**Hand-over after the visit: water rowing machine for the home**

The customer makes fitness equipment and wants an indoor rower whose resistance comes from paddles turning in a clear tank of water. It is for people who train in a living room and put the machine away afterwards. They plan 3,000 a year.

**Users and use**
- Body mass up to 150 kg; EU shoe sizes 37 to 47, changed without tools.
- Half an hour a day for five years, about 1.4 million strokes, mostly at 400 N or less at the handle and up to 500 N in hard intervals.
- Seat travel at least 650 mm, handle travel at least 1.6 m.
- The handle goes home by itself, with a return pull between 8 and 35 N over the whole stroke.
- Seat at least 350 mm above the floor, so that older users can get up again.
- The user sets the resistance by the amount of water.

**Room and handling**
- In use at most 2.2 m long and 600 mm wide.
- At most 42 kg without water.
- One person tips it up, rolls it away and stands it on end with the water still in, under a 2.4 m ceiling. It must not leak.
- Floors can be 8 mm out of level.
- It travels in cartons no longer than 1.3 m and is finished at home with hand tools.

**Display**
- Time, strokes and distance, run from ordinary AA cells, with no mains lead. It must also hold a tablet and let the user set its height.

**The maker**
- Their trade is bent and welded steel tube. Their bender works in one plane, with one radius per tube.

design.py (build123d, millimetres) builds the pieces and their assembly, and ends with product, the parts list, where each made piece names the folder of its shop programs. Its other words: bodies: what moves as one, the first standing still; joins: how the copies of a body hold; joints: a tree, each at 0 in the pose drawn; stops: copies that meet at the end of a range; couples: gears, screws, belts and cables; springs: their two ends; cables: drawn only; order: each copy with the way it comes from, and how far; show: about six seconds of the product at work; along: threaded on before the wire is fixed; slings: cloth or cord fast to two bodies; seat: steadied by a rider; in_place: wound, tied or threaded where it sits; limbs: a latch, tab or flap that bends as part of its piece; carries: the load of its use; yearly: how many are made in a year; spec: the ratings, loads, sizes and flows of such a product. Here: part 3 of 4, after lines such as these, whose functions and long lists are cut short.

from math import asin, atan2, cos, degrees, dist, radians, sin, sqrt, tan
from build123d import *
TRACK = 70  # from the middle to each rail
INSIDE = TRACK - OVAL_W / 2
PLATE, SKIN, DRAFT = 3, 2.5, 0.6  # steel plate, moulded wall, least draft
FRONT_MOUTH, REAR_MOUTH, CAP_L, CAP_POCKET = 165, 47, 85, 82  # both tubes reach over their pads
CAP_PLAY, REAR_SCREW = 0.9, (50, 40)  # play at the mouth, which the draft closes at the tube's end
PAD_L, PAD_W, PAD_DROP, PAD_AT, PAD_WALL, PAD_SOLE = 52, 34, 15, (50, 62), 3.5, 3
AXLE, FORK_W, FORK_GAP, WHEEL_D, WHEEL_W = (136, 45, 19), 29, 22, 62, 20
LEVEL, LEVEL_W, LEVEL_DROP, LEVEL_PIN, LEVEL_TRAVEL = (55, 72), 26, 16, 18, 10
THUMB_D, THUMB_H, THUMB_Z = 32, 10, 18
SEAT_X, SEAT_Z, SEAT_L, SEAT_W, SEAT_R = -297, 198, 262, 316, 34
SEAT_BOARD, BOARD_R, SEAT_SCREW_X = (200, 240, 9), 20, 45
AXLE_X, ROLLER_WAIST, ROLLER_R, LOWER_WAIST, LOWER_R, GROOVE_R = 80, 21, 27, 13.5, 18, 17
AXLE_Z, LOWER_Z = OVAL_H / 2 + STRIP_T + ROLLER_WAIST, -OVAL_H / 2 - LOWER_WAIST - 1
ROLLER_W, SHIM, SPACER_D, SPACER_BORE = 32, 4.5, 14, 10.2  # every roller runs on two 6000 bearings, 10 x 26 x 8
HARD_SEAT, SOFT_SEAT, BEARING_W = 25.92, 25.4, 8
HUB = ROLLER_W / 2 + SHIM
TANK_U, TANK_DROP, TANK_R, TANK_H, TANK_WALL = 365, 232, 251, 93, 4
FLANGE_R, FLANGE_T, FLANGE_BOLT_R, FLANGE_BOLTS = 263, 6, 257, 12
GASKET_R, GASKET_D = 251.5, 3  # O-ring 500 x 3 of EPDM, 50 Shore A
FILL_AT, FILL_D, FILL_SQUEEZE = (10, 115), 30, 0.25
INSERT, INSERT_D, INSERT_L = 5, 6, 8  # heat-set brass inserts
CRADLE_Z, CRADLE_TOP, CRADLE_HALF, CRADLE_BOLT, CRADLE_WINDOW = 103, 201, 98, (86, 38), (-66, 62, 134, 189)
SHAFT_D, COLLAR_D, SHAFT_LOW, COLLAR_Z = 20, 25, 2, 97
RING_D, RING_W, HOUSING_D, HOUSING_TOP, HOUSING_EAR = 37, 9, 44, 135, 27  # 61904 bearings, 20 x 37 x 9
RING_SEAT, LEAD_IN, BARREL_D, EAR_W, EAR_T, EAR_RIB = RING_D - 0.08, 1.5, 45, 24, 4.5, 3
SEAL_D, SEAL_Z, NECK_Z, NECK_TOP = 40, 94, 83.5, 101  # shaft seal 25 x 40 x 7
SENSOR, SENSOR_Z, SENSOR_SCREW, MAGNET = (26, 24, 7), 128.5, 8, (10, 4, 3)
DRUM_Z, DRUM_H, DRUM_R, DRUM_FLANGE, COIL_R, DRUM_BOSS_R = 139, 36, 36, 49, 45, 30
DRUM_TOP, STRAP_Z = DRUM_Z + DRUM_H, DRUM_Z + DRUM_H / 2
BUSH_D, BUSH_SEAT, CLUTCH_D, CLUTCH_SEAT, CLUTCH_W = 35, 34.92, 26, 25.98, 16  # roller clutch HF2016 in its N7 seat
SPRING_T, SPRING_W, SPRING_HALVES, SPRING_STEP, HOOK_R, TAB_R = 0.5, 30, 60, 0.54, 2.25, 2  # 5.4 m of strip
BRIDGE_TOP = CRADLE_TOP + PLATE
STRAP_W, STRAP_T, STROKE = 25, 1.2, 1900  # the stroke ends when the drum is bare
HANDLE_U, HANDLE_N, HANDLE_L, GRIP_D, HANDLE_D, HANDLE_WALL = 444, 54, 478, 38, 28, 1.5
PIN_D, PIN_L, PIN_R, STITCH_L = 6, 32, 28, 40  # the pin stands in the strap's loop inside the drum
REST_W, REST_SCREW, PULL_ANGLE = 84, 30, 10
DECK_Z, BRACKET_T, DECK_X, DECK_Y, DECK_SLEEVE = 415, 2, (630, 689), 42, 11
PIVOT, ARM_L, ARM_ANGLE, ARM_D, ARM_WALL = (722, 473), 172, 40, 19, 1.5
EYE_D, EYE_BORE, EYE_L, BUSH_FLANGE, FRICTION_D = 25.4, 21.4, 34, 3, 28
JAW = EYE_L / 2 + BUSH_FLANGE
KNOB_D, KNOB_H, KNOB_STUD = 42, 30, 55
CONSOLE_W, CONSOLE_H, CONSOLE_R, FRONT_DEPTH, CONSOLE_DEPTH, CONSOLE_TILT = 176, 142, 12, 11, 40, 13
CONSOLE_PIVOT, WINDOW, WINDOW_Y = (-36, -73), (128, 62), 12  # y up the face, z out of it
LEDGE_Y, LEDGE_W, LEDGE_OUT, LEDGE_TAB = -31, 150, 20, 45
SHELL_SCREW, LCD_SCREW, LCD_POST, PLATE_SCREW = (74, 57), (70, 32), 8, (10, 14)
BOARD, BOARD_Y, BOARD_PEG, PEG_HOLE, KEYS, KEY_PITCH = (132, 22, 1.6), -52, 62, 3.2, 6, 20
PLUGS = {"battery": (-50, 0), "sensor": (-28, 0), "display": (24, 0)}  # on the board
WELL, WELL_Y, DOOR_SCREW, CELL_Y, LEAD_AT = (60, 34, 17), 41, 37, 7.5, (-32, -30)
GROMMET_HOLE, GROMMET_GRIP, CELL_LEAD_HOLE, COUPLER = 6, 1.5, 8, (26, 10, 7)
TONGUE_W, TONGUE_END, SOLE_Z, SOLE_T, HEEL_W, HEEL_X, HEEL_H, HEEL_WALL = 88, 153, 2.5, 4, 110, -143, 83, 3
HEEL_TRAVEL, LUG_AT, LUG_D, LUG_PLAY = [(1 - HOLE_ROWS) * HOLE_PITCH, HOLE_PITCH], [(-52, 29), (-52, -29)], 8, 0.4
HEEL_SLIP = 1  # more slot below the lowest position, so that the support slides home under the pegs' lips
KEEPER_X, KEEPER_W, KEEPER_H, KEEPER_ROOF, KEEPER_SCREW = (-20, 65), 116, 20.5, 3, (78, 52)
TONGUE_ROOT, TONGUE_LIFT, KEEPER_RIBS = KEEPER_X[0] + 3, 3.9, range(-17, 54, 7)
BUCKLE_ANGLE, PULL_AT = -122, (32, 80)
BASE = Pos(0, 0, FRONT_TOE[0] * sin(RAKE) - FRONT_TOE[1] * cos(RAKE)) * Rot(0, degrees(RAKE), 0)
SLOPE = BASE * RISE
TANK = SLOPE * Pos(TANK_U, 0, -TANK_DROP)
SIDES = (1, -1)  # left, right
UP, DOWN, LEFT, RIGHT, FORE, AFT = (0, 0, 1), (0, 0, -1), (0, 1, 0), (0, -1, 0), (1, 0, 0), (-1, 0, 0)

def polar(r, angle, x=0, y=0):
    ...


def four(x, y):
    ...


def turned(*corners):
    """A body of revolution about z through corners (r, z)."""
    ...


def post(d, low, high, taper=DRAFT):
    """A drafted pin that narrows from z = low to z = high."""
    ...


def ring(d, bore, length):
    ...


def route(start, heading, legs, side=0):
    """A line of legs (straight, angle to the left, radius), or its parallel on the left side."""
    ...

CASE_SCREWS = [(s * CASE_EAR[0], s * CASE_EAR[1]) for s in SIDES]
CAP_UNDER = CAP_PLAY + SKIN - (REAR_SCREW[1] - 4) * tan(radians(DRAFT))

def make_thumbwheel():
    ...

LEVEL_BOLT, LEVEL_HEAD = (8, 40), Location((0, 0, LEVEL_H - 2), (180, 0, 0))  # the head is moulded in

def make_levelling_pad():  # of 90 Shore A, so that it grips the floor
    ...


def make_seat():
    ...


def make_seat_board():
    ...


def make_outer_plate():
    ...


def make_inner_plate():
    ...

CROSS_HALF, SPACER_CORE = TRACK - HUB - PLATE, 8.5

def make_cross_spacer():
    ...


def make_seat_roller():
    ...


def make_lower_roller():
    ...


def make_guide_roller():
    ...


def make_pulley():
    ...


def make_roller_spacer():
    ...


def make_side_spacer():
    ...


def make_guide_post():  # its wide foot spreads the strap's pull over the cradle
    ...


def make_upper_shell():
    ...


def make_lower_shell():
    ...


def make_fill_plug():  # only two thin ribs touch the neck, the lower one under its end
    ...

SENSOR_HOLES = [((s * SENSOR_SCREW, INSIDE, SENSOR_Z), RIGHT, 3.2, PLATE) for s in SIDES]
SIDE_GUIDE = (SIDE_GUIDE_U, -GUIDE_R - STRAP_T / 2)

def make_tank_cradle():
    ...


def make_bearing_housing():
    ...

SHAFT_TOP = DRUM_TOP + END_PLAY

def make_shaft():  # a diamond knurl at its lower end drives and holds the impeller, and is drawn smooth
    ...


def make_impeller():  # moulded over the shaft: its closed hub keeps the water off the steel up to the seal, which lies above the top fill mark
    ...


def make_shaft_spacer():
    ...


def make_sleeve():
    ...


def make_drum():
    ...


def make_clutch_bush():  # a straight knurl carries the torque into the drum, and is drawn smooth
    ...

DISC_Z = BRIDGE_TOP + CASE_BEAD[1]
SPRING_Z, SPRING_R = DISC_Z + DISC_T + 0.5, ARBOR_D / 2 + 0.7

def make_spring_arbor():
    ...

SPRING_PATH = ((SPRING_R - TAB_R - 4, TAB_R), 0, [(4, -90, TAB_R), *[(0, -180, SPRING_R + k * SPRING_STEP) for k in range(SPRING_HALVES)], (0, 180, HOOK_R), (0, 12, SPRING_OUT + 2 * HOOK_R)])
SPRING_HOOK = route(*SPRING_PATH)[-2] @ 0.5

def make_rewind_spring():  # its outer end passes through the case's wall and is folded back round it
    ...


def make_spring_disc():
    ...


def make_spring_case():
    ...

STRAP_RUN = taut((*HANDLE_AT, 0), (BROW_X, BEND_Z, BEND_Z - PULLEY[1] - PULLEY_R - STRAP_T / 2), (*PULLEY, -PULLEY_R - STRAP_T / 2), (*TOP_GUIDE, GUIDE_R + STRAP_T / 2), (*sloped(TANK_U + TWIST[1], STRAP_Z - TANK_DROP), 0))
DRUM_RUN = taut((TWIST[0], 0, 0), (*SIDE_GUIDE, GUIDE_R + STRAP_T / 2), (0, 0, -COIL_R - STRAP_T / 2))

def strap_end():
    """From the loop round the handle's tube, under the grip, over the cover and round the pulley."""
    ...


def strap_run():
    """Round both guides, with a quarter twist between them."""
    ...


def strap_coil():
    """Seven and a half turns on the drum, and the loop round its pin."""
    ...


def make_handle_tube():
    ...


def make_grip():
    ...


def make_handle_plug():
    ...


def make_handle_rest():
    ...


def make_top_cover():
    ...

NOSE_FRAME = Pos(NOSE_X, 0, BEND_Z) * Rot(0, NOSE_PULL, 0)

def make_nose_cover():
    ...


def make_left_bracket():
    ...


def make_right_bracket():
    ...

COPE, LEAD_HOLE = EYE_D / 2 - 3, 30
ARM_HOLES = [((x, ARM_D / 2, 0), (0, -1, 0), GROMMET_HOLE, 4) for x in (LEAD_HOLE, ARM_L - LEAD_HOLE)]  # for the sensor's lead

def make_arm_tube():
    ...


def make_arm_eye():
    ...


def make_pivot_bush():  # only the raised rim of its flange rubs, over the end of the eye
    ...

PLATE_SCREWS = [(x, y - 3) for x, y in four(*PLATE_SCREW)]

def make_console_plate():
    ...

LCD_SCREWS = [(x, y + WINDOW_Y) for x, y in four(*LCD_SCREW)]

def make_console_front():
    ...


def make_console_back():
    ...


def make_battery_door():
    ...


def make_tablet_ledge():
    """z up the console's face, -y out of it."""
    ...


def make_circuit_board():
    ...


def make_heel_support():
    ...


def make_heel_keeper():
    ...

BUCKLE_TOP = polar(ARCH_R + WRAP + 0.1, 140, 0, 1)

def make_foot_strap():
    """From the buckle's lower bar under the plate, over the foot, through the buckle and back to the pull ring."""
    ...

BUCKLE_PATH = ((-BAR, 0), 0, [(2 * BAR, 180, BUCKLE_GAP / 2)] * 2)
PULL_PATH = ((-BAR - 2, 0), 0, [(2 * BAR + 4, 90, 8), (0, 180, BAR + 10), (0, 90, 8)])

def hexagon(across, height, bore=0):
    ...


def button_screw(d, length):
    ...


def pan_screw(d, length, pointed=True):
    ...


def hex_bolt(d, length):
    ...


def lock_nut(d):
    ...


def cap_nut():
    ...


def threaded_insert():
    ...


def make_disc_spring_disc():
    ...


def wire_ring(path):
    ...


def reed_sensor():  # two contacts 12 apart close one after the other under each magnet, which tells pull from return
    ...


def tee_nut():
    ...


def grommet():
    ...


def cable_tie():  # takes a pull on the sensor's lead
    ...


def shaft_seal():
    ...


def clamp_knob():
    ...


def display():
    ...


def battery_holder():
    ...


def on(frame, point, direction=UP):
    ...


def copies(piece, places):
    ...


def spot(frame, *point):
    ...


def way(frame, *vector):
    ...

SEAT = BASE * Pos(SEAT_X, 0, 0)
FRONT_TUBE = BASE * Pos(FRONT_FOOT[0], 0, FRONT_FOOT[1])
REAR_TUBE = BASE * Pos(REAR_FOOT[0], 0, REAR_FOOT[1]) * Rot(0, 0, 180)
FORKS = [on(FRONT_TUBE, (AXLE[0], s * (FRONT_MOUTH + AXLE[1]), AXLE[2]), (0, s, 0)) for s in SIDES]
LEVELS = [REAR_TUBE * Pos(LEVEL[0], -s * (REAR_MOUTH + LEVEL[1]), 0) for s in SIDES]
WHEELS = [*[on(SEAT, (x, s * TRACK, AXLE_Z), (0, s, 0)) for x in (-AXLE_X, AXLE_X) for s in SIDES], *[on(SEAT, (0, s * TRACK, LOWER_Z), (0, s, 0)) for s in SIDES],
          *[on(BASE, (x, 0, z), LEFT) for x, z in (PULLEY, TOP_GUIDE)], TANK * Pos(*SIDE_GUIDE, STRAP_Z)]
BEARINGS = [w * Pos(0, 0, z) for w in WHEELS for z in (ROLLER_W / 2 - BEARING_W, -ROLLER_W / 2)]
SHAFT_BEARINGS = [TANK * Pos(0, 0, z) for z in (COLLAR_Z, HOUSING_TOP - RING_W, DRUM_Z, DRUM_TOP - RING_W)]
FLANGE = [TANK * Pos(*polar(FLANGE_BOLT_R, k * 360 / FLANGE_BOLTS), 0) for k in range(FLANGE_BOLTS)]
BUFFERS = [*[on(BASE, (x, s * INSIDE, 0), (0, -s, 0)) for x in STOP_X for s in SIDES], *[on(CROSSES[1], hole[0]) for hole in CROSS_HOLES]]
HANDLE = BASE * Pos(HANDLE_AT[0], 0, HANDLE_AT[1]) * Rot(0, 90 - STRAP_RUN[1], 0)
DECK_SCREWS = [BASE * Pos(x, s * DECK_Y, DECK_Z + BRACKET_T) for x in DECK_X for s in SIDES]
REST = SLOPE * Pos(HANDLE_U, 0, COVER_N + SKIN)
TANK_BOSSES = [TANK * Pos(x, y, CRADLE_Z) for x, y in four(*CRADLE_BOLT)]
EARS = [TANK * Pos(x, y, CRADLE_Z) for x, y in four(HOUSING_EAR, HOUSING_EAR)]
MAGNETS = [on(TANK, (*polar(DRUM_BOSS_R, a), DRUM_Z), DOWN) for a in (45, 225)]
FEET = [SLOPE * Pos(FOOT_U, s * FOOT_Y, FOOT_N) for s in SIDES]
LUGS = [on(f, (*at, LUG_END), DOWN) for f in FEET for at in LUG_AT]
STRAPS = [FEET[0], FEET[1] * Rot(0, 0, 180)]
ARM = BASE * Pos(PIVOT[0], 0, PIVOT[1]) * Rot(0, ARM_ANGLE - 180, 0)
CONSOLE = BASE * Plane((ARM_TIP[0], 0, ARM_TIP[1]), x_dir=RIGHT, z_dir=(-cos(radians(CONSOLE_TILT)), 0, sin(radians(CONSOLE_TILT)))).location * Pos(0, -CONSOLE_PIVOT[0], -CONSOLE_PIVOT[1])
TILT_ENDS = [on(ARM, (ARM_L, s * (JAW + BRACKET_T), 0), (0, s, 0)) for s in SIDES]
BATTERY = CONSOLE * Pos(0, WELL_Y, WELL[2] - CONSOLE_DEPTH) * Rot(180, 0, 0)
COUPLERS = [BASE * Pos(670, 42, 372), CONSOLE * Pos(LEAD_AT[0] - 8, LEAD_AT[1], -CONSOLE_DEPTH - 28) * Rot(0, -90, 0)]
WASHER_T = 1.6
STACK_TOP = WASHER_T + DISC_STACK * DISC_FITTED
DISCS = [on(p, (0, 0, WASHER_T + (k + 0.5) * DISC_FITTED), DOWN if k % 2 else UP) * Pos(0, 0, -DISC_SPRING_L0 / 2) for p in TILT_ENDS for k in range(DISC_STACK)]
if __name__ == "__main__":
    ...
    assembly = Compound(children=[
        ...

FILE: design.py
        *copies(make_thumbwheel(), [p * Pos(0, 0, THUMB_Z) for p in LEVELS]),  # Thumbwheel
        *copies(hexagon(13, 6.8, 8), [p * Pos(0, 0, THUMB_Z) for p in LEVELS]),  # Levelling nut
        *copies(make_levelling_pad(), [p * Pos(0, 0, -LEVEL_DROP) for p in LEVELS]),  # Levelling pad
        *copies(hex_bolt(*LEVEL_BOLT), [p * Pos(0, 0, -LEVEL_DROP) * LEVEL_HEAD for p in LEVELS]),  # Levelling bolt

        *copies(pan_screw(4.2, 13), [*[on(tube, (x, s * (mouth + y), -under), DOWN) for tube, mouth, (x, y), under in ((FRONT_TUBE, FRONT_MOUTH, PAD_AT, CAP_PLAY + SKIN), (REAR_TUBE, REAR_MOUTH, REAR_SCREW, CAP_UNDER)) for s in SIDES], *[on(CONSOLE, (*at, -CONSOLE_DEPTH - BRACKET_T), DOWN) for at in PLATE_SCREWS]]),  # Pan screw
        SEAT * Pos(0, 0, SEAT_Z) * make_seat(),  # Seat-1
        SEAT * Pos(0, 0, SEAT_Z) * make_seat_board(),  # Seat board-1
        *copies(tee_nut(), [SEAT * Pos(x, y, SEAT_Z + SEAT_BOARD[2]) for x, y in four(SEAT_SCREW_X, TRACK)]),  # Tee nut
        *copies(make_outer_plate(), [SEAT * Rot(0, 0, a) * Pos(0, -TRACK - HUB - PLATE, 0) for a in (180, 0)]),  # Outer plate
        *copies(make_inner_plate(), [SEAT * Rot(0, 0, a) * Pos(0, CROSS_HALF, 0) for a in (0, 180)]),  # Inner plate
        *copies(make_cross_spacer(), [on(SEAT, (x, 0, z), LEFT) for x, z in ((-AXLE_X, AXLE_Z), (AXLE_X, AXLE_Z), (0, LOWER_Z))]),  # Cross spacer
        *copies(make_seat_roller(), WHEELS[:4]),  # Seat roller
        *copies(make_lower_roller(), WHEELS[4:6]),  # Lower roller
        WHEELS[6] * make_pulley(),  # Pulley-1
        *copies(make_guide_roller(), WHEELS[7:]),  # Guide roller
        *copies(ring(15.1, 10, BEARING_W), BEARINGS),  # Roller bearing inner
        *copies(ring(26, 15.3, BEARING_W), BEARINGS),  # Roller bearing outer
        *copies(make_roller_spacer(), [w * Pos(0, 0, BEARING_W - ROLLER_W / 2) for w in WHEELS]),  # Roller spacer
        *copies(make_side_spacer(), [w * Pos(0, 0, z) for w in WHEELS for z in (ROLLER_W / 2, -HUB)]),  # Side spacer
        TANK * Pos(*SIDE_GUIDE, CRADLE_Z + PLATE) * make_guide_post(),  # Guide post-1
        *copies(button_screw(10, 60), [w * Pos(0, 0, HUB + PLATE) for w in WHEELS[:4]]),  # Axle bolt
        *copies(button_screw(10, 55), [w * Pos(0, 0, HUB) for w in WHEELS[4:6]]),  # Lower bolt
        *copies(hex_bolt(10, 60), [w * Pos(0, 0, HUB + PLATE) for w in WHEELS[6:8]]),  # Pulley bolt
        on(TANK, (*SIDE_GUIDE, CRADLE_Z), DOWN) * button_screw(10, 90),  # Guide bolt-1
        *copies(lock_nut(10), [*[on(w, (0, 0, -HUB - PLATE), DOWN) for w in WHEELS[6:8]], WHEELS[8] * Pos(0, 0, HUB)]),  # Pulley nut
        TANK * make_upper_shell(),  # Upper shell-1
        TANK * Rot(180, 0, 0) * make_lower_shell(),  # Lower shell-1
        TANK * Torus(GASKET_R, GASKET_D / 2),  # Tank gasket-1
        TANK * Pos(*FILL_AT, TANK_H) * make_fill_plug(),  # Fill plug-1
        *copies(ring(7, 3.2, 0.5), [p * Pos(0, 0, z) for z in (FLANGE_T, -FLANGE_T - 0.5) for p in FLANGE]),  # Flange washer
        *copies(pan_screw(3, 20, False), [p * Pos(0, 0, FLANGE_T + 0.5) for p in FLANGE]),  # Flange screw
        *copies(lock_nut(3), [on(p, (0, 0, -FLANGE_T - 0.5), DOWN) for p in FLANGE]),  # Flange nut
        on(TANK, (0, 0, SEAL_Z - 0.5), DOWN) * shaft_seal(),  # Shaft seal-1
        TANK * make_tank_cradle(),  # Tank cradle-1
        *copies(threaded_insert(), TANK_BOSSES),  # Tank insert
        *copies(button_screw(INSERT, 10), [p * Pos(0, 0, PLATE) for p in TANK_BOSSES]),  # Tank screw
        *copies(hex_bolt(8, 16), [on(TANK, (x, y, CRADLE_TOP - PLATE), DOWN) for x, y in four(*CRADLE_BOLT)]),  # Cradle bolt
        TANK * make_bearing_housing(),  # Bearing housing-1
        *copies(button_screw(6, 20), [on(p, (0, 0, 0), DOWN) for p in EARS]),  # Housing screw
        *copies(ring(12, 6.4, WASHER_T), [p * Pos(0, 0, PLATE + EAR_T) for p in EARS]),  # Housing washer
        *copies(lock_nut(6), [p * Pos(0, 0, PLATE + EAR_T + WASHER_T) for p in EARS]),  # Housing nut
        *copies(ring(25.5, SHAFT_D, RING_W), SHAFT_BEARINGS),  # Shaft bearing inner
        *copies(ring(RING_D, 25.7, RING_W), SHAFT_BEARINGS),  # Shaft bearing outer
        TANK * make_shaft(),  # Shaft-1
        TANK * make_impeller(),  # Impeller-1
        TANK * Pos(0, 0, COLLAR_Z + RING_W) * make_shaft_spacer(),  # Shaft spacer-1
        TANK * Pos(0, 0, HOUSING_TOP) * make_sleeve(),  # Sleeve-1
        TANK * Pos(0, 0, SHAFT_TOP) * ring(24, 8.4, 2),  # Shaft washer-1
        TANK * Pos(0, 0, SHAFT_TOP + 2) * button_screw(8, 16),  # Shaft screw-1
        TANK * Pos(0, 0, DRUM_Z) * make_drum(),  # Drum-1
        on(TANK, (0, 0, DRUM_TOP - RING_W), DOWN) * make_clutch_bush(),  # Clutch bush-1

        TANK * Pos(0, 0, STRAP_Z - CLUTCH_W / 2) * ring(CLUTCH_D, 24.1, CLUTCH_W),  # Clutch cup-1
        TANK * Pos(0, 0, STRAP_Z - CLUTCH_W / 2) * ring(24, SHAFT_D, CLUTCH_W),  # Clutch rollers-1
        *copies(ring(*MAGNET), MAGNETS),  # Magnet
        *copies(pan_screw(3.5, 13), [p * Pos(0, 0, MAGNET[2]) for p in MAGNETS]),  # Magnet screw
        TANK * Pos(0, INSIDE - PLATE, SENSOR_Z) * Rot(90, 0, 0) * reed_sensor(),  # Reed sensor-1
        *copies(pan_screw(2.9, 9.5), [on(TANK, hole[0], LEFT) for hole in SENSOR_HOLES]),  # Sensor screw
        *copies(Box(*COUPLER), COUPLERS),  # Lead coupler
        TANK * Pos(0, 0, DRUM_TOP) * make_spring_arbor(),  # Spring arbor-1
        *copies(pan_screw(3.5, 13), [TANK * Pos(*polar(DRUM_BOSS_R, a), DRUM_TOP + 3) for a in range(45, 360, 90)]),  # Arbor screw
        TANK * Pos(0, 0, DISC_Z) * make_spring_disc(),  # Spring disc-1
        TANK * Pos(0, 0, SPRING_Z) * make_rewind_spring(),  # Rewind spring-1
        TANK * Pos(0, 0, BRIDGE_TOP) * make_spring_case(),  # Spring case-1
        *copies(button_screw(5, 16), [TANK * Pos(x, y, BRIDGE_TOP + 3) for x, y in CASE_SCREWS]),  # Case screw
        *copies(lock_nut(5), [on(TANK, (x, y, CRADLE_TOP), DOWN) for x, y in CASE_SCREWS]),  # Case nut
        BASE * strap_end(),  # Strap end-1
        BASE * strap_run(),  # Strap run-1
        TANK * Pos(0, 0, STRAP_Z) * strap_coil(),  # Strap coil-1
        TANK * Pos(PIN_R, 0, DRUM_Z + 3) * post(PIN_D, 0, PIN_L, 0),  # Strap pin-1
        HANDLE * make_handle_tube(),  # Handle tube-1
        HANDLE * make_grip(),  # Grip-1
        *copies(make_handle_plug(), [on(HANDLE, (0, s * HANDLE_L / 2, 0), (0, s, 0)) for s in SIDES]),  # Handle plug
        REST * make_handle_rest(),  # Handle rest-1
        BASE * make_top_cover(),  # Top cover-1
        BASE * make_nose_cover(),  # Nose cover-1
        *copies(ring(DECK_SLEEVE, 8.4, SKIN), DECK_SCREWS),  # Deck sleeve
        *copies(button_screw(8, 16), [p * Pos(0, 0, SKIN) for p in DECK_SCREWS]),  # Deck screw
        BASE * make_left_bracket(),  # Left bracket-1
        BASE * make_right_bracket(),  # Right bracket-1
        on(ARM, (0, -JAW - BRACKET_T, 0), RIGHT) * clamp_knob(),  # Clamp knob-1
        ARM * make_arm_tube(),  # Arm tube-1
        *copies(make_arm_eye(), [on(ARM, (x, -EYE_L / 2, 0), LEFT) for x in (0, ARM_L)]),  # Arm eye
        *copies(make_pivot_bush(), [on(ARM, (x, s * EYE_L / 2, 0), (0, s, 0)) for x in (0, ARM_L) for s in SIDES]),  # Pivot bush
        *copies(grommet(), [*[on(ARM, hole[0], LEFT) for hole in ARM_HOLES], on(CONSOLE, (*LEAD_AT, -CONSOLE_DEPTH), DOWN)]),  # Grommet
        CONSOLE * Pos(*LEAD_AT, 2 * GROMMET_GRIP - CONSOLE_DEPTH) * cable_tie(),  # Cable tie-1
        *copies(ring(16, 8.4, WASHER_T), TILT_ENDS),  # Tilt washer
        *copies(make_disc_spring_disc(), DISCS),  # Disc spring
        TILT_ENDS[0] * Pos(0, 0, STACK_TOP) * button_screw(8, 60),  # Tilt bolt-1
        TILT_ENDS[1] * Pos(0, 0, STACK_TOP) * cap_nut(),  # Cap nut-1
        CONSOLE * make_console_plate(),  # Console plate-1
        CONSOLE * make_console_front(),  # Console front-1
        CONSOLE * make_console_back(),  # Console back-1
        CONSOLE * Pos(0, LEDGE_Y, 0) * Rot(-90, 0, 0) * make_tablet_ledge(),  # Tablet ledge-1
        CONSOLE * Pos(0, WINDOW_Y, -LCD_POST) * display(),  # Display-1
        *copies(pan_screw(2.2, 6.5), [on(CONSOLE, (*at, -LCD_POST - 1.6), DOWN) for at in LCD_SCREWS]),  # Display screw
        CONSOLE * Pos(0, BOARD_Y, -SKIN) * Rot(0, 180, 0) * make_circuit_board(),  # Circuit board-1
        *copies(pan_screw(2.9, 9.5), [*[on(CONSOLE, (*at, -FRONT_DEPTH - SKIN), DOWN) for at in four(*SHELL_SCREW)], *[on(CONSOLE, (s * DOOR_SCREW, WELL_Y, -CONSOLE_DEPTH - 2), DOWN) for s in SIDES]]),  # Console screw
        BATTERY * battery_holder(),  # Battery holder-1
        *copies(turned((0, 0), (7.15, 0), (7.15, 49.1), (2.55, 49.1), (2.55, 50.3), (0, 50.3)), [on(BATTERY, (-s * 25.15, s * CELL_Y, 8.65), (s, 0, 0)) for s in SIDES]),  # Cell
        BATTERY * Pos(0, 0, WELL[2]) * make_battery_door(),  # Battery door-1
        *copies(make_heel_support(), FEET),  # Heel support
        *copies(ring(12, 4.3, 1), LUGS),  # Heel washer
        *copies(pan_screw(3.5, 9.5), [p * Pos(0, 0, 1) for p in LUGS]),  # Heel screw
        *copies(make_heel_keeper(), FEET),  # Heel keeper
        *copies(button_screw(5, 16), [f * Pos(KEEPER_SCREW[0], s * KEEPER_SCREW[1], SOLE_Z) for f in FEET for s in SIDES]),  # Keeper screw
        *copies(lock_nut(5), [on(f, (KEEPER_SCREW[0], s * KEEPER_SCREW[1], -PLATE), DOWN) for f in FEET for s in SIDES]),  # Keeper nut
        *copies(make_foot_strap(), STRAPS),  # Foot strap
        *copies(wire_ring(BUCKLE_PATH), [f * Pos(0, *BUCKLE_TOP) * Rot(BUCKLE_ANGLE, 0, 0) for f in STRAPS]),  # Buckle
        *copies(wire_ring(PULL_PATH), [f * Pos(0, *PULL_AT) * Rot(8, 0, 0) for f in STRAPS]),  # Pull ring
    ])


def named(piece, *numbers):
    return [f"{piece}-{k}" for k in numbers]


def run_of(piece, first, last):
    return named(piece, *range(first, last + 1))


def put(names, frame=BASE, direction=None, travel=60):
    step = {"put": [names] if isinstance(names, str) else names}
    return step | {"from": way(frame, *direction), "travel": travel} if direction else step


def led(names, frame, *moves):
    return put(names) | {"path": [way(frame, *move) for move in moves]}


def group(name, *steps):
    return {"group": name, "steps": list(steps)}


def bearing(kind, k):
    return [f"{kind} bearing inner-{k}", f"{kind} bearing outer-{k}"]


def hinge(name, parent, frame, direction=UP, **more):
    return {"name": name, "type": "hinge", "on": parent, "moves": name, "at": spot(frame, 0, 0, 0), "axis": way(frame, *direction), **more}


def slide(name, frame, direction, span, **more):
    return hinge(name, "frame", frame, direction, range=span, **more) | {"type": "slide"}


def made(material, finish, *names, **more):
    return {name: {"folder": name.lower().replace(" ", "_"), "material": material, "finish": finish, **more} for name in names}


def bought(name, material="zinc steel", finish="zinc steel", **more):
    return {"bought": name, "material": material, "finish": finish, **more}


def thread(d, pitch, start, end, male=False):
    return {"threads": [{"male": male, "d": d, "pitch": pitch, "from": [0, 0, start], "to": [0, 0, end]}]}


def along(path):
    """Points on a path: five on each of its arcs, and its end."""
    edges = route(*path)
    return [*[arc @ (k / 4) for arc in edges[1::2] for k in range(5)], edges[-1] @ 1]


def cable(d, finish, *points):
    return {"d": d, "finish": finish, "through": [[body, spot(frame, *point)] for body, frame, point in points]}


def plug(name, aside=0):
    """The last two points of a lead that ends on the board."""
    return [("console", CONSOLE, (aside - PLUGS[name][0], BOARD_Y + PLUGS[name][1], -SKIN - BOARD[2] - z)) for z in (14, 6)]


def mounted(k, travel):
    """A buffer on its rivet nut."""
    return [put(f"{piece}-{k}", BUFFERS[k - 1], UP, travel) for piece in ("Buffer", "Buffer sleeve", "Mount washer", "Mount screw")]


def joins(how, *pairs):
    return [[a, b, how] for a, others in pairs for b in ([others] if isinstance(others, str) else others)]


STEEL, PAINT, BLACK = "mild steel S235", "dark grey paint", "black plastic"
WHEEL_COPIES = [*run_of("Seat roller", 1, 4), *run_of("Lower roller", 1, 2), "Pulley-1", *run_of("Guide roller", 1, 2)]
WHEEL_BODIES = [name.lower().replace("-", " ") for name in WHEEL_COPIES]
HANDS = ("left", "right")
STRAP = {"Strap end": 0.5, "Strap run": 0.4, "Strap coil": 2}  # metres of the one strap
PULL = (-cos(radians(PULL_ANGLE)), 0, sin(radians(PULL_ANGLE)))
DRUM_RATIO = degrees(2 / (DRUM_R + COIL_R))
SEAT_TRAVEL = [-588, 165]
HANDLE_FORCE = 600

product = {
    "name": "Water rowing machine",
    "yearly": 3000,
    "pieces": {
        # Machine screws that fasten without a lock nut carry a locking patch, which the standard names leave out
        **made(STEEL, PAINT, "Side tube", "Belly tube", "Cross tube", "Foot bar", "Foot plate", "Front foot tube", "Bridge", "Left deck", "Right deck", "Frame panel", "Left rail", "Right rail", "Spigot",
               "Stand head", "Stand plate", "Stand leg", "Rear foot tube", "Outer plate", "Inner plate", "Tank cradle", "Left bracket", "Right bracket", "Arm tube", "Arm eye", "Console plate", "Handle tube"),
        **made(STEEL, "zinc steel", "Cross spacer", "Roller spacer", "Side spacer", "Rail sleeve", "Guide post", "Shaft spacer", "Sleeve", "Clutch bush"),
        **made("aluminium 6063-T6", "aluminium", "Running strip"),
        **made("case-hardening steel 16MnCr5", "nickel", "Shaft"),
        **made("spring steel", "stainless steel", "Rewind spring", flexible=True),  # hard strip of stainless steel 301
        **made("PP", BLACK, "Left front cap", "Right front cap", "Left rear cap", "Right rear cap", "Rail plug", "Heel support", "Pivot bush"),
        **made("PP-GF30", BLACK, "Heel keeper"),
        **made("PBT-GF30", BLACK, "Bearing housing"),
        **made("ABS", BLACK, "Screw cover", "Console front", "Console back", "Tablet ledge", "Battery door"),
        **made("HIPS", BLACK, "Top cover", "Nose cover"),
        **made("acetal (POM)", BLACK, "Pulley", "Guide roller", "Drum", "Spring arbor", "Spring case", "Thumbwheel"),
        **made("PC", "clear", "Upper shell", "Lower shell", "Spring disc"),
        **made("PP-GF30", "blue plastic", "Impeller"),
        **made("TPU", BLACK, "Seat roller", "Lower roller", "Transport wheel", "Handle plug", "Levelling pad"),
        **made("rubber EPDM", "black rubber", "Front sole", "Fill plug", "Buffer", "Storage pad", "Handle rest"),
        **made("foam", "black rubber", "Seat", "Grip"),
        **made("plywood", "plywood", "Seat board"),
        **made("fabric", "black fabric", "Foot strap"),
        **made("FR4", "green", "Circuit board"),
        **{name: {"bought": size} for name, size in {
            "Tube screw": "TAPPING 4.8x16", "Strip washer": "ISO7089 M5", "Joint washer": "ISO7089 M6", "Button screw": "ISO7380 M6x16", "Stand bolt": "ISO7380 M8x45", "Levelling nut": "ISO4032 M8",
            "Levelling bolt": "ISO4017 M8x40", "Pan screw": "TAPPING 4.2x13", "Roller bearing inner": "BEARING 6000", "Roller bearing outer": "BEARING 6000", "Axle bolt": "ISO7380 M10x60",
            "Lower bolt": "ISO7380 M10x55", "Pulley bolt": "ISO4017 M10x60", "Guide bolt": "ISO7380 M10x90", "Pulley nut": "ISO7040 M10", "Flange washer": "ISO7089 M3", "Flange screw": "ISO7045 M3x20",
            "Flange nut": "ISO10511 M3", "Tank screw": "ISO7380 M5x10", "Tank insert": "INSERT M5x8", "Tank gasket": "ORING 500x3", "Cradle bolt": "ISO4017 M8x16", "Housing screw": "ISO7380 M6x20", "Magnet screw": "TAPPING 3.5x13", "Sensor screw": "TAPPING 2.9x9.5",
            "Arbor screw": "TAPPING 3.5x13", "Case screw": "ISO7380 M5x16", "Strap pin": "ISO2338 6x32", "Deck screw": "ISO7380 M8x16", "Tilt washer": "ISO7089 M8", "Tilt bolt": "ISO7380 M8x60",
            "Shaft screw": "ISO7380 M8x16", "Display screw": "TAPPING 2.2x6.5", "Console screw": "TAPPING 2.9x9.5", "Cell": "CELL AA", "Keeper screw": "ISO7380 M5x16", "Keeper nut": "ISO7040 M5",
            "Heel screw": "TAPPING 3.5x9.5", "Housing washer": "ISO7089 M6", "Housing nut": "ISO7040 M6", "Case nut": "ISO7040 M5", "Mount washer": "ISO7089 M6", "Mount screw": "ISO7380 M6x25"}.items()},
        "Cap nut": bought("self-locking cap nut DIN 986 M8", **thread(8, 1.25, 0, 9.6)),
        "Disc spring": bought("disc spring DIN 2093 B, 16 x 8.2 x 0.6, 410 N", "spring steel 51CrV4", "blackened steel", grams=0.7, flexible=True),
        "Buckle": bought("welded oval loop for 50 mm webbing, 5 mm wire"),
        "Pull ring": bought("welded D-ring for 50 mm webbing, 5 mm wire"),
        "Shaft washer": bought("large or penny washer ISO7093 M8, 24 x 2, zinc steel"),
        "Heel washer": bought("large or penny washer ISO7093 M4, 12 x 1, zinc steel"),
        "Deck sleeve": bought("steel spacer ring 11 x 8.4 x 2.5"),
        "Buffer sleeve": bought("steel spacer ring 9 x 6.4 x 7.5"),
        "Rest sleeve": bought("steel spacer ring 9 x 6.4 x 6.5"),
        "Rivet nut": bought("blind rivet nut M6, flat head, sheet 0.5-3, steel", **thread(6, 1, -14, -7.5)),
        "Magnet": bought("ring magnet 10 x 4 x 3, magnetised along, neodymium", "neodymium", "nickel", grams=1.5),
        "Grommet": bought("rubber grommet for a 6 mm hole, 6 x 4, 1.5 mm panel", "rubber", "black rubber", flexible=True),
        "Cable tie": bought("nylon tie 2.5 wide, drawn tight on the lead", "PA6", BLACK),
        "Stand washer": bought("washer 20 x 8.5 x 1.6"),
        "Weld nut": bought("weld nut DIN 929 M8", STEEL, PAINT, **thread(8, 1.25, 0, 6.5)),
        "Tab nut": bought("weld nut DIN 929 M6", STEEL, PAINT, **thread(6, 1, 0, 5)),
        **{name: bought(f"round-head sleeve bolt 8 x {length}, M6, ribbed neck", **thread(6, 1, -length, 18 - length)) for name, length in (("Long sleeve bolt", 57), ("Short sleeve bolt", 27), ("Wheel axle", FORK_W))},
        "Tee nut": bought("tee nut M6 x 9, four prongs, steel", "mild steel", **thread(6, 1, -7.7, 1.3)),
        "Shaft bearing inner": bought("ball bearing 61904-2RS, 20 x 37 x 9", "bearing steel 100Cr6", "bright steel"),
        "Shaft bearing outer": bought("ball bearing 61904-2RS, 20 x 37 x 9", "bearing steel 100Cr6", "bright steel"),
        "Clutch cup": bought("one-way roller clutch HF2016, 20 x 26 x 16", "bearing steel 100Cr6", "bright steel"),
        "Clutch rollers": bought("one-way roller clutch HF2016, 20 x 26 x 16", "bearing steel 100Cr6", "bright steel"),
        "Shaft seal": bought("rotary shaft seal 25 x 40 x 7, type A, nbr", "rubber", "black rubber", grams=12),
        **{name: bought(f"polyester webbing 25 x 1.2, {metres} m", "fabric", "black fabric", flexible=True) for name, metres in STRAP.items()},  # one strap, bought off the roll
        "Clamp knob": bought("star knob 42, M8 x 55 stud", "steel stud in PA6", BLACK, grams=45, **thread(8, 1.25, -KNOB_STUD, 0, True)),
        "Reed sensor": bought("twin reed sensor, square type, 26 x 24 x 7, three-core lead", "ABS", BLACK, grams=10),
        "Lead coupler": bought("in-line plug and socket JST SM, 3 poles", "PA6", BLACK, grams=2),
        "Display": bought("segment LCD module 133 x 67, I2C, 3 V", "glass", "#9aa596 plastic", grams=90),
        "Battery holder": bought("battery holder 2 x AA, 57 x 32 x 14, leads, 3 V", "ABS", BLACK, grams=8),
    },
    "bodies": {
        "frame": ["Side tube-1"],
        "seat": ["Seat-1", "Seat board-1", *run_of("Tee nut", 1, 4), *run_of("Button screw", 9, 12), *run_of("Outer plate", 1, 2), *run_of("Inner plate", 1, 2), *run_of("Cross spacer", 1, 3),
                 *run_of("Axle bolt", 1, 4), *run_of("Lower bolt", 1, 2), *run_of("Roller bearing inner", 1, 12), *run_of("Roller spacer", 1, 6), *run_of("Side spacer", 1, 12)],
        **{body: [copy, *named("Roller bearing outer", 2 * k + 1, 2 * k + 2)] for k, (body, copy) in enumerate(zip(WHEEL_BODIES, WHEEL_COPIES))},
        "handle": ["Handle tube-1", "Grip-1", *run_of("Handle plug", 1, 2)],
        "drum": ["Drum-1", "Clutch bush-1", "Clutch cup-1", *named("Shaft bearing outer", 3, 4), *run_of("Magnet", 1, 2), *run_of("Magnet screw", 1, 2), "Spring arbor-1", *run_of("Arbor screw", 1, 4), "Strap coil-1", "Strap pin-1"],
        "impeller": ["Shaft-1", "Impeller-1", "Shaft spacer-1", "Sleeve-1", "Shaft washer-1", "Shaft screw-1", *run_of("Shaft bearing inner", 1, 4), "Clutch rollers-1"],
        "knob": ["Clamp knob-1"],
        "arm": ["Arm tube-1", *run_of("Arm eye", 1, 2), *run_of("Pivot bush", 1, 4), *run_of("Grommet", 1, 2)],
        "console": ["Console plate-1", "Console front-1", "Console back-1", "Tablet ledge-1", "Display-1", *run_of("Display screw", 1, 4), "Circuit board-1", *run_of("Console screw", 1, 6), "Battery holder-1",
                    *run_of("Cell", 1, 2), "Battery door-1", *run_of("Pan screw", 5, 8), *run_of("Tilt washer", 1, 2), *run_of("Disc spring", 1, 6), "Tilt bolt-1", "Cap nut-1", "Grommet-3", "Cable tie-1", "Lead coupler-2"],
        **{f"{hand} heel": [f"Heel support-{k}", *named("Heel washer", 2 * k - 1, 2 * k), *named("Heel screw", 2 * k - 1, 2 * k)] for k, hand in enumerate(HANDS, 1)},
        **{f"{hand} {body}": [f"{piece}-{k}" for piece in pieces] for k, hand in enumerate(HANDS, 1) for body, pieces in (
            ("wheel", ["Transport wheel"]), ("thumbwheel", ["Thumbwheel", "Levelling nut"]), ("pad", ["Levelling pad", "Levelling bolt"]))},
    },

    "joins": [
        # MIG fillets, all round both flanges of a deck; the nuts are projection welded, the spigots plug welded.
        *joins("weld", *[(f"Side tube-{k}", [*run_of("Cross tube", 1, 2), *run_of("Foot bar", 1, 2), "Front foot tube-1", "Bridge-1", deck]) for k, deck in ((1, "Left deck-1"), (2, "Right deck-1"))],
               ("Belly tube-1", ["Cross tube-1", "Front foot tube-1"]), ("Foot plate-1", run_of("Foot bar", 1, 2)), ("Bridge-1", run_of("Weld nut", 1, 4) + run_of("Tab nut", 1, 2)), ("Left deck-1", run_of("Weld nut", 5, 6)),
               ("Right deck-1", run_of("Weld nut", 7, 8)), ("Left bracket-1", "Weld nut-9"), ("Left rail-1", "Spigot-1"), ("Right rail-1", "Spigot-2"),
               ("Stand head-1", [*run_of("Stand plate", 1, 2), "Stand leg-1"]), ("Stand leg-1", "Rear foot tube-1"), ("Arm tube-1", run_of("Arm eye", 1, 2))),
        # Pivot bushes, rail plugs and levelling nuts are only pushed in lightly: jaws, screws and caps keep them there
        *joins("press", *[(copy, named("Roller bearing outer", 2 * k + 1, 2 * k + 2)) for k, copy in enumerate(WHEEL_COPIES)], ("Bearing housing-1", named("Shaft bearing outer", 1, 2)),
               ("Drum-1", ["Clutch bush-1", *named("Shaft bearing outer", 3, 4)]), ("Clutch bush-1", "Clutch cup-1"), ("Upper shell-1", ["Shaft seal-1", "Fill plug-1", *run_of("Tank insert", 1, 4)]),
               ("Left rail-1", "Rail plug-1"), ("Right rail-1", "Rail plug-2"), ("Handle tube-1", ["Grip-1", *run_of("Handle plug", 1, 2)]), ("Arm eye-1", named("Pivot bush", 1, 2)), ("Arm eye-2", named("Pivot bush", 3, 4)),
               *[(f"Thumbwheel-{k}", f"Levelling nut-{k}") for k in (1, 2)], ("Left front cap-1", "Front sole-1"), ("Right front cap-1", "Front sole-2")),
        *joins("overmould", ("Impeller-1", "Shaft-1"), *[(f"Levelling pad-{k}", f"Levelling bolt-{k}") for k in (1, 2)]),
        *joins("snap", ("Arm tube-1", run_of("Grommet", 1, 2)), ("Console back-1", "Grommet-3"), ("Spring case-1", "Spring disc-1")),
        *joins("crimp", ("Left rail-1", named("Rivet nut", 1, 3)), ("Right rail-1", named("Rivet nut", 2, 4)), ("Cross tube-2", named("Rivet nut", 5, 6))),
        # Contact glue under the seat, adhesive film under the touch keys, solvent cement between pieces of ABS.
        *joins("glue", ("Seat board-1", "Seat-1"), ("Console front-1", ["Tablet ledge-1", "Circuit board-1"]), ("Console back-1", "Battery holder-1")),
        # A foot strap comes with its ends stitched round buckle and ring, is led through two slots in the plate buckle first, and is set by hook and loop
        *joins("tie", *[(f"Foot strap-{k}", ["Foot plate-1", f"Buckle-{k}", f"Pull ring-{k}"]) for k in (1, 2)]),
    ],
    "joints": [
        slide("seat", SEAT, FORE, SEAT_TRAVEL, holds_by="hand"),
        *[hinge(body, "seat" if k < 6 else "frame", place) for k, (body, place) in enumerate(zip(WHEEL_BODIES, WHEELS))],
        slide("handle", HANDLE * Rot(0, STRAP_RUN[1] - 90, 0), PULL, [0, STROKE], holds_by="hand"),  # it hangs free on its strap, and the hands choose the line
        hinge("drum", "frame", TANK * Pos(0, 0, STRAP_Z)),
        hinge("impeller", "drum", TANK * Pos(0, 0, STRAP_Z)),  # the clutch locks this hinge on the pull and lets it overrun on the return
        hinge("knob", "frame", ARM, RIGHT, range=[0, 3200], comes_out=True) | {"type": "screw", "pitch": 1.25},
        hinge("arm", "frame", ARM, LEFT, range=[-34, 81], after={"knob": 1080}, holds_by=["Pivot bush-2", "Right bracket-1"]),
        hinge("console", "arm", ARM * Pos(ARM_L, 0, 0), LEFT, range=[-95, 127], holds_by=["Pivot bush-3", "Console plate-1"]),
        *[joint for k, hand in enumerate(HANDS) for joint in (
            slide(f"{hand} heel", FEET[k], FORE, [HEEL_TRAVEL[0] - HEEL_SLIP, HEEL_TRAVEL[1]], after={f"{hand} tongue": TONGUE_LIFT}, holds_by=[f"{hand} tongue", f"Heel keeper-{k + 1}"]),
            hinge(f"{hand} wheel", "frame", FORKS[k]),
            hinge(f"{hand} thumbwheel", "frame", LEVELS[k] * Pos(0, 0, THUMB_Z), range=[0, 360 * LEVEL_TRAVEL / 1.25]),
            slide(f"{hand} pad", LEVELS[k], DOWN, [0, LEVEL_TRAVEL]))],  # the pad stays on the floor and lifts the stand; turned further, it unscrews
    ],
    "limbs": [{"name": f"{hand} tongue", "of": f"Heel support-{k}", "box": [[TONGUE_ROOT, -HEEL_W, 0], [TONGUE_END + 5, HEEL_W, 10]], "at": spot(FEET[k - 1], TONGUE_ROOT, 0, SOLE_Z + SOLE_T / 2), "axis": RIGHT, "range": [0, TONGUE_LIFT]} for k, hand in enumerate(HANDS, 1)],
    "stops": [{"joint": "seat", "at": SEAT_TRAVEL[0], "between": ["Inner plate-1", "Buffer-1"]}, {"joint": "seat", "at": SEAT_TRAVEL[1], "between": ["Inner plate-1", "Buffer-3"]},
              {"joint": "handle", "at": 0, "between": ["Grip-1", "Handle rest-1"]}],
    "couples": [
        *[{"follows": WHEEL_BODIES[k], "drive": "seat", "friction": True, "between": [WHEEL_COPIES[k], f"Running strip-{k % 2 + 1}"]} for k in range(4)],
        {"follows": "drum", "drive": "handle", "cable": True, "ratio": DRUM_RATIO},  # at the coil's mean radius
        *[{"follows": f"{hand} pad", "drive": f"{hand} thumbwheel", "ratio": 1.25 / 360, "between": [f"Levelling bolt-{k}", f"Levelling nut-{k}"]} for k, hand in enumerate(HANDS, 1)],
    ],
    "slings": [["Strap end-1", "pulley 1", "handle"]],  # it isn't fast to the pulley: it runs on to the drum, and turns pulley and guide rollers on its way
    "cables": [
        # The same pull strap, as the line that couples handle and drum
        cable(STRAP_T, "black fabric", ("handle", HANDLE, (0, 0, HANDLE_D / 2)), *[("frame", BASE, (p.X, 0, p.Y)) for p in along(STRAP_RUN)[2:]], *[("frame", TANK, (p.X, p.Y, STRAP_Z)) for p in along(DRUM_RUN)[:-1]],
              ("drum", TANK, (*tuple(along(DRUM_RUN)[-1])[:2], STRAP_Z))),
        # Three three-core leads are plugged together: the sensor's, the arm's with a loop of slack at each pivot, and the console's tail
        # The contacts are pushed into their housings after each lead has passed its grommets
        cable(3, "black pvc", *[("frame", TANK, (x, 42, z)) for x, z in ((SENSOR[0] / 2, SENSOR_Z), (60, SENSOR_Z), (105, SENSOR_Z), (130, 150))], ("frame", BASE, (600, 42, 366)), ("frame", COUPLERS[0], (-COUPLER[0] / 2, 0, 0))),
        cable(3, "black pvc", ("frame", COUPLERS[0], (COUPLER[0] / 2, 0, 0)), *[("frame", BASE, p) for p in ((715, 42, 376), (745, 40, 395), (748, 28, 412), (744, 28, 440), (702, 28, 438), (692, 26, 468))],
              *[("arm", ARM, p) for p in ((LEAD_HOLE, 18, 0), (LEAD_HOLE, 6, 0), (LEAD_HOLE + 4, 2, 0), (ARM_L / 2, 0, 0), (ARM_L - LEAD_HOLE - 4, 2, 0), (ARM_L - LEAD_HOLE, 6, 0), (ARM_L - LEAD_HOLE, 13, 0), (ARM_L - LEAD_HOLE - 4, 26, 0))],
              *[("console", COUPLERS[1], (-COUPLER[0] / 2 - x, 0, 0)) for x in (15, 0)]),
        cable(3, "black pvc", ("console", COUPLERS[1], (COUPLER[0] / 2, 0, 0)), *[("console", CONSOLE, (*LEAD_AT, z)) for z in (-CONSOLE_DEPTH, -30)], *plug("sensor")),
        *[cable(1.2, colour, *[("console", CONSOLE, (WELL[0] / 2 - 7 + dx, WELL_Y, WELL[2] - CONSOLE_DEPTH + z)) for z in (0, 4)], ("console", CONSOLE, (45 + dx, 0, -18)), *plug("battery", dx))
          for colour, dx in (("red pvc", 1), ("black pvc", -1))],
        cable(2.5, "grey pvc", *[("console", CONSOLE, (-PLUGS["display"][0], y, z)) for y, z in ((-18, -LCD_POST - 1.6), (-22, -15))], *plug("display")),  # four cores
    ],
    "springs": [{"copy": "Rewind spring-1", "from": ["drum", spot(TANK, *SPRING_PATH[0], SPRING_Z + SPRING_W / 2)], "to": ["frame", spot(TANK, SPRING_HOOK.X, SPRING_HOOK.Y, SPRING_Z + SPRING_W / 2)]}],
    "order": [
        group("bridge", put("Bridge-1"), led(named("Weld nut", 1, 2), TANK, (0, 0, 10), (40, 0, 0)), put(named("Weld nut", 3, 4), TANK, UP), led(run_of("Tab nut", 1, 2), TANK, (0, 0, -5), (40, 0, 0))),
        *[group(f"{hand} deck", put(f"{hand.title()} deck-1"), put(named("Weld nut", 2 * k + 5, 2 * k + 6), BASE, DOWN, 15)) for k, hand in enumerate(HANDS)],
        put("Side tube-1"), put([*run_of("Cross tube", 1, 2)], BASE, RIGHT, 150), put("@left deck", BASE, RIGHT), put("@bridge", BASE, RIGHT, 150), put("Side tube-2", BASE, RIGHT), put("@right deck", BASE, UP, 100),
        put("Belly tube-1", SLOPE, DOWN, 20), put("Front foot tube-1", BASE, FORE), put(run_of("Foot bar", 1, 2), SLOPE, UP), put("Foot plate-1", SLOPE, UP),
        *[group(body, put(copy), put(bearing("Roller", 2 * k + 1), w, UP), put(f"Roller spacer-{k + 1}", w, DOWN), put(bearing("Roller", 2 * k + 2), w, DOWN))
          for k, (body, copy, w) in enumerate(zip(WHEEL_BODIES, WHEEL_COPIES, WHEELS))],
        group("housing", put("Bearing housing-1"), put(bearing("Shaft", 1), TANK, DOWN), put("Shaft spacer-1", TANK, UP), put(bearing("Shaft", 2), TANK, UP)),
        group("drum", put("Drum-1"), put("Clutch bush-1", TANK, UP), put(["Clutch cup-1", "Clutch rollers-1"], TANK, UP), put(bearing("Shaft", 3), TANK, DOWN), put(bearing("Shaft", 4), TANK, UP),
              put(run_of("Magnet", 1, 2), TANK, DOWN), put(run_of("Magnet screw", 1, 2), TANK, DOWN), put("Strap coil-1") | {"in_place": "wound"}, put("Strap pin-1", TANK, UP)),
        group("cradle", put("Tank cradle-1"), put("@housing", TANK, UP, 120), put(run_of("Housing screw", 1, 4), TANK, DOWN), put(run_of("Housing washer", 1, 4), TANK, UP, 120),
              put(run_of("Housing nut", 1, 4), TANK, UP, 120), led("Reed sensor-1", TANK, (0, 0, 11), (0, 60, 0)), put(run_of("Sensor screw", 1, 2), TANK, LEFT),
              put("Guide post-1", TANK, FORE), put("Side spacer-18", TANK, UP, 120), put("@guide roller 2", TANK, FORE), put("Guide bolt-1", TANK, DOWN, 100), put("Side spacer-17", TANK, UP), put("Pulley nut-3", TANK, UP)),
        group("impeller", put("Shaft-1"), put("Impeller-1", TANK, DOWN, 100)),
        group("tank", put("Upper shell-1"), put(["Shaft seal-1", "Fill plug-1", *run_of("Tank insert", 1, 4)], TANK, UP), put("@impeller", TANK, DOWN, 200), put("@cradle", TANK, UP, 90), put(run_of("Tank screw", 1, 4), TANK, UP, 18),
              put("Sleeve-1", TANK, UP, 80), put("@drum", TANK, UP, 80), put("Shaft washer-1", TANK, UP), put("Shaft screw-1", TANK, UP), put("Tank gasket-1", TANK, DOWN), put("Lower shell-1", TANK, DOWN, 100),
              put(run_of("Flange washer", 1, 12), TANK, UP), put(run_of("Flange screw", 1, 12), TANK, UP), put(run_of("Flange washer", 13, 24), TANK, DOWN), put(run_of("Flange nut", 1, 12), TANK, DOWN)),
        put(named("Rivet nut", 5, 6), TANK, UP), *mounted(5, 60), *mounted(6, 60), put("@tank", BASE, LEFT, 400),
        led(named("Cradle bolt", 1, 2), TANK, (0, 0, -17), (30, 0, 0)), led(named("Cradle bolt", 3, 4), TANK, (0, 0, -17), (-30, 0, 0)),
        # The spring is wound into its case on a winder and shut in by the disc; this cassette is fitted and taken off as one.
        group("cassette", put("Spring case-1"), put("Rewind spring-1", TANK, DOWN), put("Spring disc-1", TANK, DOWN)),
        put("Spring arbor-1", TANK, UP, 120), put(run_of("Arbor screw", 1, 4), TANK, UP, 120), led("@cassette", TANK, (0, 0, 40), (10, 0, 0), (0, 0, 60)),
        put("Case nut-1", TANK, LEFT), put("Case nut-2", TANK, RIGHT), put(run_of("Case screw", 1, 2), TANK, UP, 100),
        put("@guide roller 1", BASE, UP, 100), put(named("Side spacer", 15, 16), BASE, UP, 100), put("Pulley bolt-2", BASE, LEFT, 100), put("Pulley nut-2", BASE, RIGHT),
        group("pulley set", put("@pulley 1"), put("Side spacer-13", BASE, LEFT), put("Side spacer-14", BASE, RIGHT), put("Pulley bolt-1", BASE, LEFT, 80), put("Pulley nut-1", BASE, RIGHT)), put("@pulley set", BASE, FORE, 150),
        led("Frame panel-1", SLOPE, (0, 0, 1), (30, 0, 0), (0, 0, 60)),
        group("left bracket", put("Left bracket-1"), put("Weld nut-9", BASE, LEFT)), put(["@left bracket"], BASE, UP), put("Right bracket-1", BASE, UP), put("Top cover-1", BASE, UP),
        put("Nose cover-1", BASE * NOSE_FRAME, UP, 200), put(run_of("Deck sleeve", 1, 4), BASE, UP, 100), put(run_of("Deck screw", 1, 4), BASE, UP, 100), put("Handle rest-1", SLOPE, UP),
        put(run_of("Rest sleeve", 1, 2), SLOPE, UP), put(named("Mount washer", 7, 8), SLOPE, UP), put(named("Mount screw", 7, 8), SLOPE, UP),
        # The drum is turned on by the spring's preload before the strap is threaded; its sewn loop is tucked into the grip and the tube pushed through
        group("handle", put("Handle tube-1"), put("Grip-1", BASE, LEFT, 500)), put("@handle", BASE, PULL), *[put(f"Strap {stretch}-1") | {"in_place": "threaded"} for stretch in ("run", "end")],
        put("Handle plug-1", BASE, LEFT), put("Handle plug-2", BASE, RIGHT),
        put(run_of("Storage pad", 1, 2), BASE, FORE), put(named("Tube screw", 5, 6), BASE, FORE),
